Subject: Pocket corkscrew for the restaurant trade

Dear colleagues,

We supply wine merchants with articles that they give to restaurants and bars. They ask for a folding waiter's corkscrew that staff will really use: worm, lever and small foil knife in one handle, with a crown-cap opener as well. We expect to sell 300,000 a year and can pay about one euro each.

It lives in an apron pocket. Folded, it should be no longer than 125 mm, no thicker than 12 mm anywhere, and no heavier than 60 g. The knife must not open by itself in the pocket, yet a thumbnail should open it, and it must stay open while it cuts.

Bottles have a lip of 27 to 30 mm and a bore of 18.5 mm. Corks are 24 mm across before bottling and 38 to 49 mm long. Most come out with 200 N, but a stubborn one takes 450 N. Even then the waiter should not need more than 160 N at the hand, and nothing may stay bent. One lift should raise the cork at least 25 mm; the rest may be drawn by hand. Crown caps are the usual 26 mm size, 6 mm high.

The tool gets wet with wine, is rinsed and goes back into the pocket damp. It must not rust or shed a coating, and whatever touches the cork must suit food contact under EC 1935/2004. It should last 3,000 bottles without adjustment.

Your factory is a general metalware maker with machining, casting, moulding, presswork, wire forming, welding, heat treatment and finishing, and the usual trade suppliers for fasteners and springs. Use whichever of these suits the price.

Please send us a proposal with your reasoning.

Kind regards,
Purchasing, hospitality gifts

---

**What a 450 N cork asks of a pocket tool**

A plain T-handle would need the full 450 N, against an allowance of 160 N. A twin-wing rack puller has the leverage, but not within 12 mm of thickness. So the handle itself becomes the lever. A strut stands on the bottle's lip, the worm hangs a short way along the handle, and the hand lifts the far end.

The distance from strut to worm settles both force and lift. I put it at 28 mm. With the hand 95 mm from the strut's pivot, a vertical pull takes 450 × 28 / 95 = 133 N. The handle swings from 14° below square to the worm to 50° above it, which lifts the cork 28 × (sin 14° + sin 50°) = 28 mm. The strut also stands up straighter during the lift and adds 2 to 3 mm. At 20 mm the lift would be only about 21 mm; at 36 mm the hand would need 171 N. Both fail.

A strut with two steps would draw a long cork further, but it needs another hinge and more pieces. At one euro, and with 25 mm asked for, I keep a single step.

**One slot for three moving things**

The worm leaves the handle on its inner curve and the knife on its back. A folded channel would close one of those edges, so the handle is two flat plates with a slot between them.

Worm, knife and spring share that one slot. A second layer with a 1 mm divider and its own 2.4 mm slot would make the tool 13.8 mm thick. As laid out, the plates are 1 mm and the slot 2.4 mm, so the handle is 4.4 mm thick. The lever sits astride it, and the domes of its rivet bring the total to 10.4 mm.

Plates of 1.5 mm would add about 12 g and bring the tool to about 63 g. At 1 mm the worm's rivet, under 450 N from the cork and up to 250 N from the spring, presses on its holes with 700 / (2 × 1 × 2.3) = 152 MPa, which the hardened plates carry easily. The rivet itself is soft: its 2.3 mm ends see 350 / 4.15 = 84 MPa in shear, about 70 % of the shear at which annealed 304 yields. Bending comes on top, and has to be worked out before release; if the two together near yield, the rivet must become thicker.

**Steel that can be wet and hard**

Plated carbon steel is cheaper by weight, but its coating wears at the worm and the pivots. Plates, spring, lever, worm, knife and stop pin are 420 stainless, hardened and passivated. Rivets and washers are 304, which stays soft enough to spin over.

**The worm and its flat shank**

The worm is 3 mm wire coiled to 8.4 mm across at 8 mm pitch, with an open core of 2.4 mm. At 450 N the nominal torsion is 450 × 2.7 / (π × 3³ / 16) = 229 MPa. Curvature and the bent neck raise the peak to an estimated 530 MPa, about 40 % of yield at 50 HRC, still to be tested. Wire of 2.8 mm would raise stresses by 23 %, and the leaning strut described below leaves no room for that.

The pivot's eye is 3.1 mm, larger than the wire, so the wire is butt-welded to a flat shank of 2.3 × 5.5 mm. The plates grip this flat when the handle is used as a T-grip. The worm is hardened after welding, as one piece.

**One spring, two snaps**

Separate springs for worm and knife would mean another piece and another fixing. One backspring does both. It starts on its own rivet, crosses the worm's tang and ends under the knife's tang. The tangs push it in opposite directions, so it is bent between three points. Its free shape stands 1 mm into the worm's tang, which gives the preload: an estimated 150 N on the worm and 45 N on the knife, to be tested.

The worm's tang has flats for shut and for 90° open, and its corner lifts the spring by 0.5 mm between them, which raises the force there to an estimated 250 N. The knife's corners lift it by 1.5 mm.

A hardened stop pin between the plates catches the knife's blunt heel and keeps its edge off the spring. After half a turn the knife's shoulder meets the spring's end, and a tooth on the spring passes that thrust to the same pin. The spring's eye is a slot, so the pin, not the eye, places the spring lengthwise.

**The lever on the glass and on the cap**

The lever is a channel folded from 1 mm strip, 8.4 mm wide. Each ear has a 1 mm dimple that bears on the plate, so the cheeks pass 0.3 mm clear of the 0.7 mm rivet heads beneath them.

Two ledges, 5.9 mm deep and about 35 mm from the pivot, stand on the lip, with the toe outside the neck. At the throat, the smallest full section, a 450 N thrust gives 450/19 in compression plus 450 × 6.5/22 in bending, about 160 MPa. The cap hooks open just under 8 mm for a 6 mm cap.

**Making 300,000**

- **Plates:** pierced and blanked. One flat shape serves both sides.
- **Lever:** dimpled, pierced, cut out and folded in one progressive die. This asks for one thickness and an inside bend radius of 1.5 mm.
- **Spring and knife:** blanked, their eyes drilled, then hardened and ground to 2.3 mm, which leaves 0.1 mm in the slot. The spring's eye is broached to a slot, and the knife's nail nick is cut while it is soft.
- **Worm:** coiled soft, welded, trimmed at the tang, hardened, pointed and polished.
- **Rivets and stop pin:** cold-headed from wire. Washers are blanked.

Only strip, wire and food-grade oil are bought. Screws would cost more than rivets and could work loose.

**Closing the handle**

1. Lay down one plate and stand the worm rivet in it. Add the spring, then the worm, with a clamp holding the spring back.
2. Add the spring rivet, blade rivet, stop pin and knife.
3. Lay on the second plate and spin over the three shoulder rivets. Their 2.4 mm shoulders set the slot, so the spinning force cannot pinch the tools.
4. Slide the lever over the handle, add its washers and rivet, and set the rivet to a light drag.

**Check against the brief**

- **Length, 125 mm:** met, 110 mm as drawn and 122 mm with the longer handle that the hand force calls for.
- **Thickness, 12 mm:** met, 10.4 mm over the lever rivet's domes.
- **Mass, 60 g:** met, 52 g as drawn. The longer handle adds about 3 g.
- **Hand force, 160 N:** missed, unless the hand lifts at the handle's very end. It is 133 N for a vertical pull at 95 mm, and about 150 N in mid-lift if the worm has to take the strut's side thrust. The margin is thin: with the hand 10 mm further in, where two fingers pull, that worse case takes about 168 N. The handle must grow by 12 mm between worm and knife, with a deeper spring to keep its force: that gives 168 × 85 / 97 = 147 N, still to be measured on samples.
- **Lift, 25 mm:** met, about 31 mm. A 49 mm cork then leaves 18 mm to draw by hand.
- **Nothing bent at 450 N:** to be tested. A straight pull leaves the worm a good margin, though the bending in its soft rivet has yet to be worked out. But the strut leans up to about 24°, since the worm is 28 mm from its pivot and the lip only about 14 mm from the cork's axis. Unless the hand takes that side thrust, the neck of a worm in 2.8 mm wire comes close to yield. This comes with the single-step lever, and stays open. The wire is therefore 3 mm, which leaves (2.8 / 3)³ = 81 % of that stress in the neck, still to be proved on samples. The stress under the full side thrust must be worked out first; if it nears yield, the neck must become shorter or thicker.
- **Lips of 27 to 30 mm and 26 mm caps:** missed for the lips. The cap's size fits; grip to be tested. A 27 mm lip is only (27 − 18.5) / 2 = 4.25 mm wide, so the 5.9 mm ledges reach about 1.6 mm over the bore, into the cork's way. They must be shortened, and a cork that swells toward 24 mm shown to pass them.
- **Knife:** missed, since it folds too easily to be sure of staying open while it cuts. It stands 3.4 mm above the back for the thumbnail, its point is covered by 1.4 mm, and it opens 180°. Opening force, hold and whether it stays shut in the pocket are to be tested. There is no lock: an estimated 5 N at the tip folds the open knife. That could shut the edge on a finger, so the knife's tang needs a wider flat, worked out to hold firmly yet still open by thumbnail. Its corner will push the spring further out, and the longer handle gives the room to keep that clear of the shut worm. The model below still has the narrow flat, the short handle and the long ledges, and can't be released until all three are changed and the neck and the worm's rivet are proved.
- **Rust and food contact:** to be tested. All pieces are uncoated stainless steel.
- **3,000 bottles:** to be tested, above all the worm's weld, which needs pull tests on samples because 420 cracks if it is left as welded.
- **One euro:** not costed. The single-step lever, shared spring, identical plates, folded lever and rivets serve it.

design.py (build123d, millimetres) builds the pieces and their assembly, and ends with product, the parts list, where each made piece names the folder of its shop programs. Its other words: bodies: what moves as one, the first standing still; joins: how the copies of a body hold; joints: a tree, each at 0 in the pose drawn; after: joints that move first; holds_by: the pair that keeps a setting, or hand, or load; stops: copies that meet at the end of a range; followers: pushed along until they touch; order: each copy with the way it comes from, and how far; show: about six seconds of the product at work; stands: false if it is held, hung or bolted down; set: formed after fitting; flexes: a piece that bends as the hinge; limbs: a latch, tab or flap that bends as part of its piece; yearly: how many are made in a year; spec: the ratings, loads, sizes and flows of such a product; aside: pushed off its place meanwhile.

FILE: design.py
from math import radians, tan

from build123d import *


# Outlines lie in XY, with the lever's pivot at the origin and the blade's on the X axis.
BLADE_PIVOT = Vector(96.5, 0)
WORM_PIVOT, SPRING_PIVOT = Vector(28, -0.2), Vector(2, 5.4)  # behind the shut lever
PIN_D, HOLE_D = 2.5, 2.7  # the lever's rivet and its holes
JOURNAL_D, EYE_D, SPIGOT_D = 3, 3.1, 2.3  # shoulder rivets: the body, the eyes that turn on it, the ends in the plates

# Across the handle
PLATE_T, LEVER_T = 1, 1
SLOT, TANG_T = 2.4, 2.3  # the rivets' shoulders keep the slot open, so that spring, worm and blade run free in it
HANDLE_T = SLOT + 2 * PLATE_T
WASHER_D, WASHER_T = 5.4, 0.6
STOP_END_D = 2.2
HEAD_D, HEAD_H = 3.5, 1.4
LOW_HEAD_H = 0.7  # the heads that pass under the lever's cheeks
LEVER_GRIP = HANDLE_T + 2 * (LEVER_T + WASHER_T)
MID = Vector(0, 0, LEVER_GRIP / 2 + HEAD_H)  # the lever's pivot, half way through the handle

# Side plate
BACK_R, BELLY_R = 110, 93
NOSE_TOP, NOSE_WAIST, NOSE_TIP, NOSE_FOOT = (-5.6, 7.2), (-5.6, 4.7), (-7.4, -0.5), (-1, -6.2)  # the step stops the open lever's web
BACK_END, BUTT_TIP = (100, 3), (102.5, -1.7)
BELLY_START, BELLY_END = (34, 6.9), (96.2, -6.9)
LOBE_CORNER, LOBE_R = (33, -3.8), 4  # the lobe carries the worm and stops the shut lever

# Backspring, in its free shape: it is deepest over the worm, and tapers to both ends
EYE_R, ARM_BACK, SPRING_CREST = 3.3, (62, 9.5), (33, 11.2)  # its eye and its back lie inside the handle
EYE_THROAT, PAD_THROAT = (5.3, 6.2), (22, 6.5)
PAD_ENDS, SEAT_L = (-3, 4), 7  # the pad over the worm's tang and the seat under the blade's
TOOTH_W, TOOTH_H = 3, 1.1  # the tooth hands the open blade's thrust to the stop pin, and stands so far over its middle
EYE_SLIDE, EYE_TILT = (-0.7, 0.3), 10  # the eye is a slot, since the pin places the spring lengthwise; its slope balances the seat's
PRELOAD = 1  # the free spring stands this far into the worm's tang
PAD_TILT, SEAT_TILT, DRAW_IN = 1.7, 2.5, 0.7  # fitting turns the pad and the seat, and draws the end in along the seat

# Lever
LEVER_W, LEVER_BEND_R = 8.4, 1.5
WEB_START, WEB_ANGLE, WEB_L = Vector(3.4, -8.5), 7.3, 43.7
EAR_ROOT, EAR_FOOT, EAR_TOP = (3.1, -5.8), (-3.3, -4.4), (-2.9, 5.4)
HOOK_BACK, HOOK_TIP, HOOK_UNDER, HOOK_BACK_R = (8.9, 9.7), (10.5, 8.6), (9.7, 7.5), 32
THROAT, THROAT_FOOT, SLOPE_TOP, SLOPE_R = (6.8, 3.6), (11.7, -0.1), (29.4, 8.4), 75
LEDGE_TIP, LEDGE_ROOT, TOE_TIP = (35, 9.1), (34.2, 3.2), (46.4, -0.1)
DISH_D = 6.2  # the floor of each ear's dimple; its soft slope is struck as a cone
DISH_H = (LEVER_W - HANDLE_T) / 2 - LEVER_T  # the dimples ride up on to the plates by their slopes, and bear there

# Worm: its origin is the pivot, its X axis runs along the coil
WIRE_D, COIL_R, PITCH, WORM_ANGLE = 3, 2.7, 8, -3.5
COIL_ORIGIN = Vector(21.5, -1.1)  # on the coil's axis, where turn 0 has its crest
COIL_FROM, COIL_TO = 0.45, 4.66  # turns
NECK_MID = Vector(22.5, -0.6, 2.2)
FLAT_W, FLAT_RUN_OUT = 5.5, 1.2 * WIRE_D  # the flat shank is as thick as the blade, and fills the slot
SHANK_ANGLE, SHANK_L = 6.5, 13.5  # the flat, from the pivot on
TANG_H, TANG_CORNER_R = FLAT_W / 2, 1.5  # from the pivot to the flats for shut and open, and the corner between them
POINT_L, POINT_ROLL = 4, 25  # the wire's straight end, and how far round it toward the cork the tip lies; shut, it is beside the plate
FACET_L, FACET_SPREAD, FACET_ANGLE = 7, 27, 38

# Blade: its origin is the pivot
SHOULDER, SPINE_CREST, SPINE_R = (0.3, 6.9), (-22, 17.7), 100
BLADE_TIP, EDGE_ANGLE, EDGE_L, BLADE_W = Vector(-39.5, 16.4), -20, 33.6, 8  # tip and edge lie inside the handle
GRIND_ANGLE, HONE_ANGLE, LAND = 5.5, 20, 0.5  # flat grind up to the spine; honed edge
HONE_L, CHOIL = 26, 1.2  # the heel behind it is set back, and stays blunt
STOP_AT = 14  # the shut blade's heel lands on the stop pin, so far from its pivot
PLUNGE_FOOT, PLUNGE_ANGLE = 0.8, 35  # the slope from the ground face up to the tang
CAM_ANGLE, CAM_H, CAM_L, CAM_CORNER_R = -30, 3, 3.7, 0.7  # square tang
CAM_STOP, STOP_KNEE = 3, (-2.7, 4.7)  # the shoulder's undercut foot: half a turn brings it against the fitted spring's end
CAM_RELIEF = 0.4  # the shut flat falls away from its corner, so that the spring holds the blade on the pin however the worm tilts the seat
CAM_RISE = 0.25  # the open flat rises to its corner, so that the spring drives the blade on to its stop
NICK_AT = (16.2, 5.2, 0.1)  # its root: along the edge, from the edge, above the edge
NICK_TILT, NICK_D, NICK_W = 27, 28, 3

# Swings, each to its stop
LEVER_OPEN, WORM_OPEN, BLADE_OPEN = 160.5, 150.7, 180


def turned(point, angle):
    return Vector(point).rotate(Axis.Z, angle)


def round_corners(sketch, *corners):
    for point, radius in corners:
        fillet(sketch.vertices().sort_by_distance(Vector(point))[0], radius)


EDGE = Plane(BLADE_TIP, x_dir=turned((1, 0), EDGE_ANGLE))  # X along the blade's edge, Y toward its spine
NICK = Plane(EDGE * Pos(NICK_AT) * Rot(-90 - NICK_TILT, 0, 0))  # the nick's steep wall
STOP_PIN = BLADE_PIVOT + EDGE.from_local_coords((EDGE.to_local_coords(Vector()).X - STOP_AT, CHOIL - JOURNAL_D / 2))


def make_side_plate():
    with BuildPart() as plate:
        with BuildSketch() as outline:
            with BuildLine():
                RadiusArc(NOSE_TOP, BACK_END, BACK_R)
                ThreePointArc(BACK_END, BUTT_TIP, BELLY_END)
                RadiusArc(BELLY_END, BELLY_START, -BELLY_R)
                Polyline(BELLY_START, LOBE_CORNER, NOSE_FOOT)
                ThreePointArc(NOSE_FOOT, NOSE_TIP, NOSE_WAIST)
                Line(NOSE_WAIST, NOSE_TOP)
            make_face()
            round_corners(outline, (LOBE_CORNER, LOBE_R), (BELLY_START, 2), (NOSE_WAIST, 3), (NOSE_TOP, 0.4))
        extrude(amount=PLATE_T / 2, both=True)
        Hole(HOLE_D / 2)
        with Locations(SPRING_PIVOT, WORM_PIVOT, BLADE_PIVOT, STOP_PIN):
            Hole(SPIGOT_D / 2)
    return plate.part


def make_backspring():
    """Bent between three points: its eye, the worm's tang under its pad, and the blade's tang on its seat."""
    def free(point):
        """Where a point of the fitted arm's end, given from the blade's pivot, lies while the spring is free."""
        bearing = turned((CAM_STOP, -CAM_H), CAM_ANGLE)
        return BLADE_PIVOT + bearing + turned(point - bearing, SEAT_TILT) + turned((DRAW_IN, 0), CAM_ANGLE)

    pad = [WORM_PIVOT + turned((x, TANG_H - PRELOAD), WORM_ANGLE + SHANK_ANGLE - PAD_TILT) for x in PAD_ENDS]
    tip, seat = [free(turned((x, -CAM_H), CAM_ANGLE)) for x in (CAM_STOP, -SEAT_L)]
    tooth = free(STOP_PIN - BLADE_PIVOT + turned((JOURNAL_D / 2, TOOTH_H), CAM_ANGLE))
    eye_top = SPRING_PIVOT + (0, EYE_R)
    with BuildPart() as spring:
        with BuildSketch() as outline:
            with BuildLine():
                ThreePointArc(eye_top, SPRING_PIVOT - (0, EYE_R), EYE_THROAT)
                Polyline(EYE_THROAT, PAD_THROAT, *pad, BELLY_START)
                RadiusArc(BELLY_START, BELLY_END, BELLY_R)
                Polyline(BELLY_END, tip, seat)
                ThreePointArc(seat, ARM_BACK, SPRING_CREST)
                Line(SPRING_CREST, eye_top)
            make_face()
            with Locations(Location(tooth, CAM_ANGLE + SEAT_TILT)):
                Trapezoid(TOOTH_W + 2, 4, 90, 60, align=(Align.MIN, Align.MAX))
            fillet(outline.vertices(Select.LAST), 1)
            round_corners(outline, (EYE_THROAT, 1.5), (PAD_THROAT, 6), (pad[0], 0.8), (pad[1], 0.8), (BELLY_START, 4.5), (tip, 0.5))
            SlotArc(Edge.make_line(*[SPRING_PIVOT + turned((x, 0), EYE_TILT) for x in EYE_SLIDE]), EYE_D, mode=Mode.SUBTRACT)
        extrude(amount=TANG_T / 2, both=True)
    return spring.part


WEB = Plane(WEB_START, x_dir=turned((1, 0), WEB_ANGLE))  # X along the web's underside, Y up the cheeks


def make_cheek():
    """Ear, hook for a 26 mm crown cap, ledge for a bottle lip of 27 to 30 mm, and toe."""
    with BuildSketch() as cheek:
        with BuildLine():
            Line(WEB_START, EAR_ROOT)
            ThreePointArc(EAR_ROOT, EAR_FOOT, EAR_TOP)
            RadiusArc(EAR_TOP, HOOK_BACK, HOOK_BACK_R)
            ThreePointArc(HOOK_BACK, HOOK_TIP, HOOK_UNDER)
            ThreePointArc(HOOK_UNDER, THROAT, THROAT_FOOT)
            RadiusArc(THROAT_FOOT, SLOPE_TOP, -SLOPE_R)
            Polyline(SLOPE_TOP, LEDGE_TIP, LEDGE_ROOT, TOE_TIP, WEB.from_local_coords((WEB_L, 0)), WEB_START)
        make_face()
        round_corners(cheek, (EAR_ROOT, 0.5), (EAR_TOP, 5), (SLOPE_TOP, 3), (LEDGE_TIP, 0.6), (LEDGE_ROOT, 0.7), (TOE_TIP, 0.6))
    return cheek.sketch


def make_channel(inset):
    """The dimpled bar on which the lever's outer face (inset 0) or its inner face lies."""
    half = LEVER_W / 2 - inset
    with BuildPart() as channel:
        with BuildSketch(Plane(WEB_START, x_dir=WEB.y_dir, z_dir=WEB.x_dir)), Locations((inset, 0)):
            RectangleRounded(WEB_L, 2 * half, LEVER_BEND_R + LEVER_T - inset, align=(Align.MIN, Align.CENTER))
        extrude(amount=WEB_L + 1, both=True)
        with Locations(*[Rot(turn, 0, 0) * Pos(0, 0, half - DISH_H / 2) for turn in (0, 180)]):
            Cone(DISH_D / 2, DISH_D / 2 + DISH_H, DISH_H, mode=Mode.SUBTRACT)
    return channel.part


def make_lever():
    with BuildPart() as lever:
        extrude(make_cheek(), LEVER_W, both=True)
        add(make_channel(0), mode=Mode.INTERSECT)
        add(make_channel(LEVER_T), mode=Mode.SUBTRACT)
        Hole(HOLE_D / 2)
    return lever.part


def coil_line(start, end):
    """The right-hand helix of the wire's middle, between two numbers of turns."""
    frame = Plane(COIL_ORIGIN + (start * PITCH, 0), x_dir=Vector(0, 1).rotate(Axis.X, 360 * start), z_dir=(1, 0, 0))
    return frame * Edge.make_helix(PITCH, (end - start) * PITCH, COIL_R)


COIL = coil_line(COIL_FROM, COIL_TO)
SHANK = Plane.XY.rotated((0, 0, SHANK_ANGLE))
NECK = Edge.make_spline([(SHANK_L + FLAT_RUN_OUT) * SHANK.x_dir, NECK_MID, COIL @ 0], [SHANK.x_dir, COIL % 0])
END = Plane(COIL @ 1, x_dir=-(COIL % 1), z_dir=Vector(0, 1).rotate(Axis.X, 360 * COIL_TO))  # X back along the wire, Z outward
POINT = Plane(END * Rot(-POINT_ROLL, 0, 0) * Pos(-POINT_L, 0, -WIRE_D / 2))  # the tip: within the coil's track, at the wire's leading side


def make_worm():
    with BuildPart() as worm:
        with BuildSketch(SHANK) as flat:
            with Locations((-TANG_H, 0)):
                Rectangle(TANG_H + SHANK_L, FLAT_W, align=(Align.MIN, Align.CENTER))
            fillet(flat.vertices().group_by(Axis.X)[0], TANG_CORNER_R)
            Circle(EYE_D / 2, mode=Mode.SUBTRACT)
        extrude(amount=TANG_T / 2, both=True)
        across = Plane((0, 0, 0), x_dir=SHANK.y_dir, z_dir=SHANK.x_dir)
        with BuildSketch(across.offset(SHANK_L)):
            Rectangle(FLAT_W, TANG_T)
        with BuildSketch(across.offset(SHANK_L + FLAT_RUN_OUT)):
            Circle(WIRE_D / 2)
        loft()
        with BuildSketch(Plane(NECK @ 0, z_dir=NECK % 0)):
            Circle(WIRE_D / 2)
        sweep(path=NECK)
        with BuildSketch(Plane(COIL @ 0, z_dir=COIL % 0)):
            Circle(WIRE_D / 2)
        sweep(path=COIL, is_frenet=True)
        with BuildSketch(Plane(COIL @ 1, z_dir=COIL % 1)):
            Circle(WIRE_D / 2)
        extrude(amount=POINT_L)
        for side in (1, -1):
            with Locations(POINT * Rot(0, 0, side * FACET_SPREAD) * Rot(-side * FACET_ANGLE, 0, 0) * Pos(-1, -side * WIRE_D / 2)):
                Box(FACET_L + 1, 2 * WIRE_D, WIRE_D, align=(Align.MIN, Align.CENTER, Align.MIN), mode=Mode.SUBTRACT)
    return worm.part


def make_blade_outline():
    heel = [EDGE.from_local_coords(point) for point in ((HONE_L - CHOIL, 0), (HONE_L, CHOIL), (EDGE_L + 1, CHOIL))]
    cam = [turned(point, CAM_ANGLE) for point in (
        (-CAM_H, CAM_RELIEF - CAM_H), (CAM_L, -CAM_H), (CAM_L, CAM_H + CAM_RISE / 2), (-CAM_STOP, CAM_H - CAM_RISE), STOP_KNEE)]
    with BuildSketch() as outline:
        with BuildLine():
            spine = RadiusArc(SHOULDER, SPINE_CREST, -SPINE_R)
            TangentArc(SPINE_CREST, BLADE_TIP, tangent=spine % 1)
            Polyline(BLADE_TIP, *heel, *cam, SHOULDER)
        make_face()
        round_corners(outline, (heel[1], 1.2), (cam[0], 1), (cam[1], CAM_CORNER_R), (cam[2], CAM_CORNER_R), (cam[3], 0.5), (SHOULDER, 0.4))
    return outline.sketch


def make_blade():
    with BuildPart() as blade:
        extrude(make_blade_outline(), TANG_T / 2, both=True)
        Hole(EYE_D / 2)
        for length, rise, angle in ((EDGE_L, LAND / 2, GRIND_ANGLE), (HONE_L, 0, HONE_ANGLE)):
            slope = tan(radians(angle))
            with BuildSketch(Plane(EDGE.from_local_coords((length, 0)), x_dir=EDGE.y_dir, z_dir=EDGE.x_dir)):
                Polygon((-1, rise - slope), (BLADE_W, rise + BLADE_W * slope), (BLADE_W, BLADE_W), (-1, BLADE_W), align=None)
                mirror(about=Plane.XZ)
            extrude(amount=-length - 1, mode=Mode.SUBTRACT)
        with BuildSketch(Plane(EDGE.from_local_coords((EDGE_L, -0.5)), x_dir=EDGE.x_dir, z_dir=-EDGE.y_dir)):
            top = PLUNGE_FOOT + tan(radians(PLUNGE_ANGLE))
            Polygon((0, PLUNGE_FOOT), (1, top), (0, top), align=None)
            mirror(about=Plane.XZ)
        extrude(amount=-BLADE_W - 1, mode=Mode.SUBTRACT)
        with Locations(NICK * Pos(0, -NICK_D / 2, -NICK_W / 2)):
            Cylinder(NICK_D / 2, NICK_W, mode=Mode.SUBTRACT)
    return blade.part


def make_rivet(shank_d, grip, head_h, shoulder=False):
    """As set, with a dome at each end."""
    with BuildPart() as rivet:
        Cylinder(shank_d / 2, grip)
        if shoulder:
            Cylinder(JOURNAL_D / 2, SLOT)
        with BuildSketch(Plane.XY.offset(grip / 2)):
            Circle(HEAD_D / 2)
        extrude(amount=head_h)
        fillet(rivet.edges().sort_by(Axis.Z)[-1], 0.9 * head_h)
        mirror(about=Plane.XY)
    return rivet.part


def make_lever_rivet():
    return make_rivet(PIN_D, LEVER_GRIP, HEAD_H)


def make_worm_rivet():
    """The spring's rivet is the same."""
    return make_rivet(SPIGOT_D, HANDLE_T, LOW_HEAD_H, shoulder=True)


def make_blade_rivet():
    return make_rivet(SPIGOT_D, HANDLE_T, HEAD_H, shoulder=True)


def make_stop_pin():
    """Its shoulders keep it between the plates."""
    with BuildPart() as pin:
        Cylinder(STOP_END_D / 2, HANDLE_T)
        Cylinder(JOURNAL_D / 2, SLOT)
    return pin.part


def make_washer():
    with BuildPart() as washer:
        Cylinder(WASHER_D / 2, WASHER_T)
        Hole(HOLE_D / 2)
    return washer.part


if __name__ == "__main__":
    plate, rivet, washer = make_side_plate(), make_worm_rivet(), make_washer()
    assembly = Compound(children=[
        *[Location(MID + (0, 0, side * (SLOT + PLATE_T) / 2)) * plate for side in (-1, 1)],  # Side plate
        Location(MID) * make_backspring(),  # Backspring-1
        Location(MID) * make_lever(),  # Lever-1
        Location(MID + WORM_PIVOT, WORM_ANGLE) * make_worm(),  # Worm-1
        Location(MID + BLADE_PIVOT) * make_blade(),  # Blade-1
        Location(MID) * make_lever_rivet(),  # Lever rivet-1
        Location(MID + WORM_PIVOT) * rivet,  # Worm rivet-1
        Location(MID + SPRING_PIVOT) * rivet,  # Spring rivet-1
        Location(MID + BLADE_PIVOT) * make_blade_rivet(),  # Blade rivet-1
        *[Location(MID + (0, 0, side * (LEVER_GRIP - WASHER_T) / 2)) * washer for side in (-1, 1)],  # Washer
        Location(MID + STOP_PIN) * make_stop_pin(),  # Stop pin-1
    ])

UP, DOWN, BELLY_SIDE = [0, 0, 1], [0, 0, -1], [0, -1, 0]
HARD, SOFT = "stainless steel 420", "stainless steel 304"
BRUSHED, POLISHED = "brushed stainless steel", "polished stainless steel"
ARM_ROOT = Vector(45, 12.5)  # the crest of the fitted spring
CORK_N, CAP_NM = 450, 2.6

product = {
    "name": "Waiter's corkscrew",
    "yearly": 300000,
    "stands": False,
    "pieces": {
        "Side plate": {"folder": "side_plate", "material": HARD, "finish": BRUSHED},
        "Backspring": {"folder": "backspring", "material": HARD, "finish": BRUSHED},
        "Lever": {"folder": "lever", "material": HARD, "finish": BRUSHED},
        "Worm": {"folder": "worm", "material": HARD, "finish": POLISHED},
        "Blade": {"folder": "blade", "material": HARD, "finish": BRUSHED},
        "Lever rivet": {"folder": "lever_rivet", "material": SOFT, "finish": POLISHED, "set": True},
        "Worm rivet": {"folder": "worm_rivet", "material": SOFT, "finish": POLISHED, "set": True},
        "Spring rivet": {"folder": "worm_rivet", "material": SOFT, "finish": POLISHED, "set": True},
        "Blade rivet": {"folder": "blade_rivet", "material": SOFT, "finish": POLISHED, "set": True},
        "Washer": {"folder": "washer", "material": SOFT, "finish": POLISHED},
        "Stop pin": {"folder": "stop_pin", "material": HARD, "finish": BRUSHED},
    },
    "bodies": {"handle": ["Side plate-1", "Side plate-2"], "lever": ["Lever-1"], "worm": ["Worm-1"], "blade": ["Blade-1"], "spring": ["Backspring-1"]},
    "joins": [*[[rivet, plate, "stake"] for rivet in ("Worm rivet-1", "Spring rivet-1", "Blade rivet-1") for plate in ("Side plate-1", "Side plate-2")],
              ["Lever rivet-1", "Washer-1", "stake"]],
    "joints": [
        {"name": "lever", "type": "hinge", "on": "handle", "moves": "lever", "at": MID, "axis": DOWN, "range": [0, LEVER_OPEN],
         "holds_by": ["Lever-1", "Washer-2"]},  # the rivet is set until it springs the plates' noses in, and the ears drag on them
        {"name": "worm", "type": "hinge", "on": "handle", "moves": "worm", "at": MID + WORM_PIVOT, "axis": DOWN, "range": [0, WORM_OPEN],
         "after": {"lever": LEVER_OPEN}, "holds_by": ["Backspring-1", "Worm-1"]},
        {"name": "blade", "type": "hinge", "on": "handle", "moves": "blade", "at": MID + BLADE_PIVOT, "axis": DOWN, "range": [0, BLADE_OPEN],
         "holds_by": ["Backspring-1", "Blade-1"]},
        {"name": "spring", "type": "hinge", "on": "handle", "moves": "spring", "at": MID + SPRING_PIVOT, "axis": UP, "range": [0, 4], "flexes": "Backspring-1"},
    ],
    "limbs": [{"name": "spring arm", "of": "Backspring-1", "box": [[ARM_ROOT.X, -10, -2], [100, 16, 2]], "at": ARM_ROOT, "axis": DOWN, "range": [0, 7]}],
    "followers": [{"joint": "spring", "between": ["Backspring-1", "Worm-1"], "toward": -1},
                  {"joint": "spring arm", "between": ["spring arm", "Blade-1"], "toward": -1}],
    "stops": [{"joint": "lever", "at": 0, "between": ["Lever-1", "Side plate-1"]},
              {"joint": "lever", "at": LEVER_OPEN, "between": ["Lever-1", "Side plate-1"]},
              {"joint": "worm", "at": WORM_OPEN, "between": ["Worm-1", "Lever-1"]},
              {"joint": "blade", "at": 0, "between": ["Blade-1", "Stop pin-1"]},
              {"joint": "blade", "at": BLADE_OPEN, "between": ["Blade-1", "spring arm"]}],
    "order": [  # the shoulder rivets stand in the first plate as posts, and are spun over once the second is on
        {"put": ["Side plate-1"]},
        {"put": ["Worm rivet-1"], "from": UP, "travel": 10},
        {"put": ["Backspring-1"], "from": UP, "travel": 10},
        {"put": ["Worm-1"], "from": UP, "travel": 10, "aside": {"Backspring-1": [0, PRELOAD + 0.2, 0]}},  # a clamp bends the spring back
        {"put": ["Spring rivet-1", "Blade rivet-1", "Stop pin-1"], "from": UP, "travel": 10},
        {"put": ["Blade-1"], "from": UP, "travel": 10},
        {"put": ["Side plate-2"], "from": UP, "travel": 10},
        {"put": ["Lever-1"], "from": BELLY_SIDE, "travel": 25},
        {"put": ["Washer-1"], "from": DOWN, "travel": 5},
        {"put": ["Washer-2"], "from": UP, "travel": 5},
        {"put": ["Lever rivet-1"], "from": UP, "travel": 15},
    ],
    "show": [
        {"move": {"blade": BLADE_OPEN}, "seconds": 1},
        {"move": {"blade": 0}, "seconds": 0.7},
        {"move": {"lever": 150}, "seconds": 0.8},
        {"move": {"worm": 90}, "seconds": 0.8},
        {"move": {"worm": 73, "lever": 58}, "seconds": 0.8},
        {"move": {"worm": 137, "lever": 137}, "seconds": 1.9},
    ],

    "spec": {"size": [110, 27.9, 10.4], "grams": 52,
             "loads": [{"on": "Worm-1", "newtons": CORK_N, "way": turned((1, 0), WORM_ANGLE), "at": MID + WORM_PIVOT + turned(coil_line(2, 3) @ 0, WORM_ANGLE)},
                       {"on": "Lever-1", "newtons": CORK_N, "way": -Vector(LEDGE_ROOT).normalized(), "at": MID + LEDGE_ROOT},
                       {"joint": "lever", "newton_metres": CAP_NM}]},
}
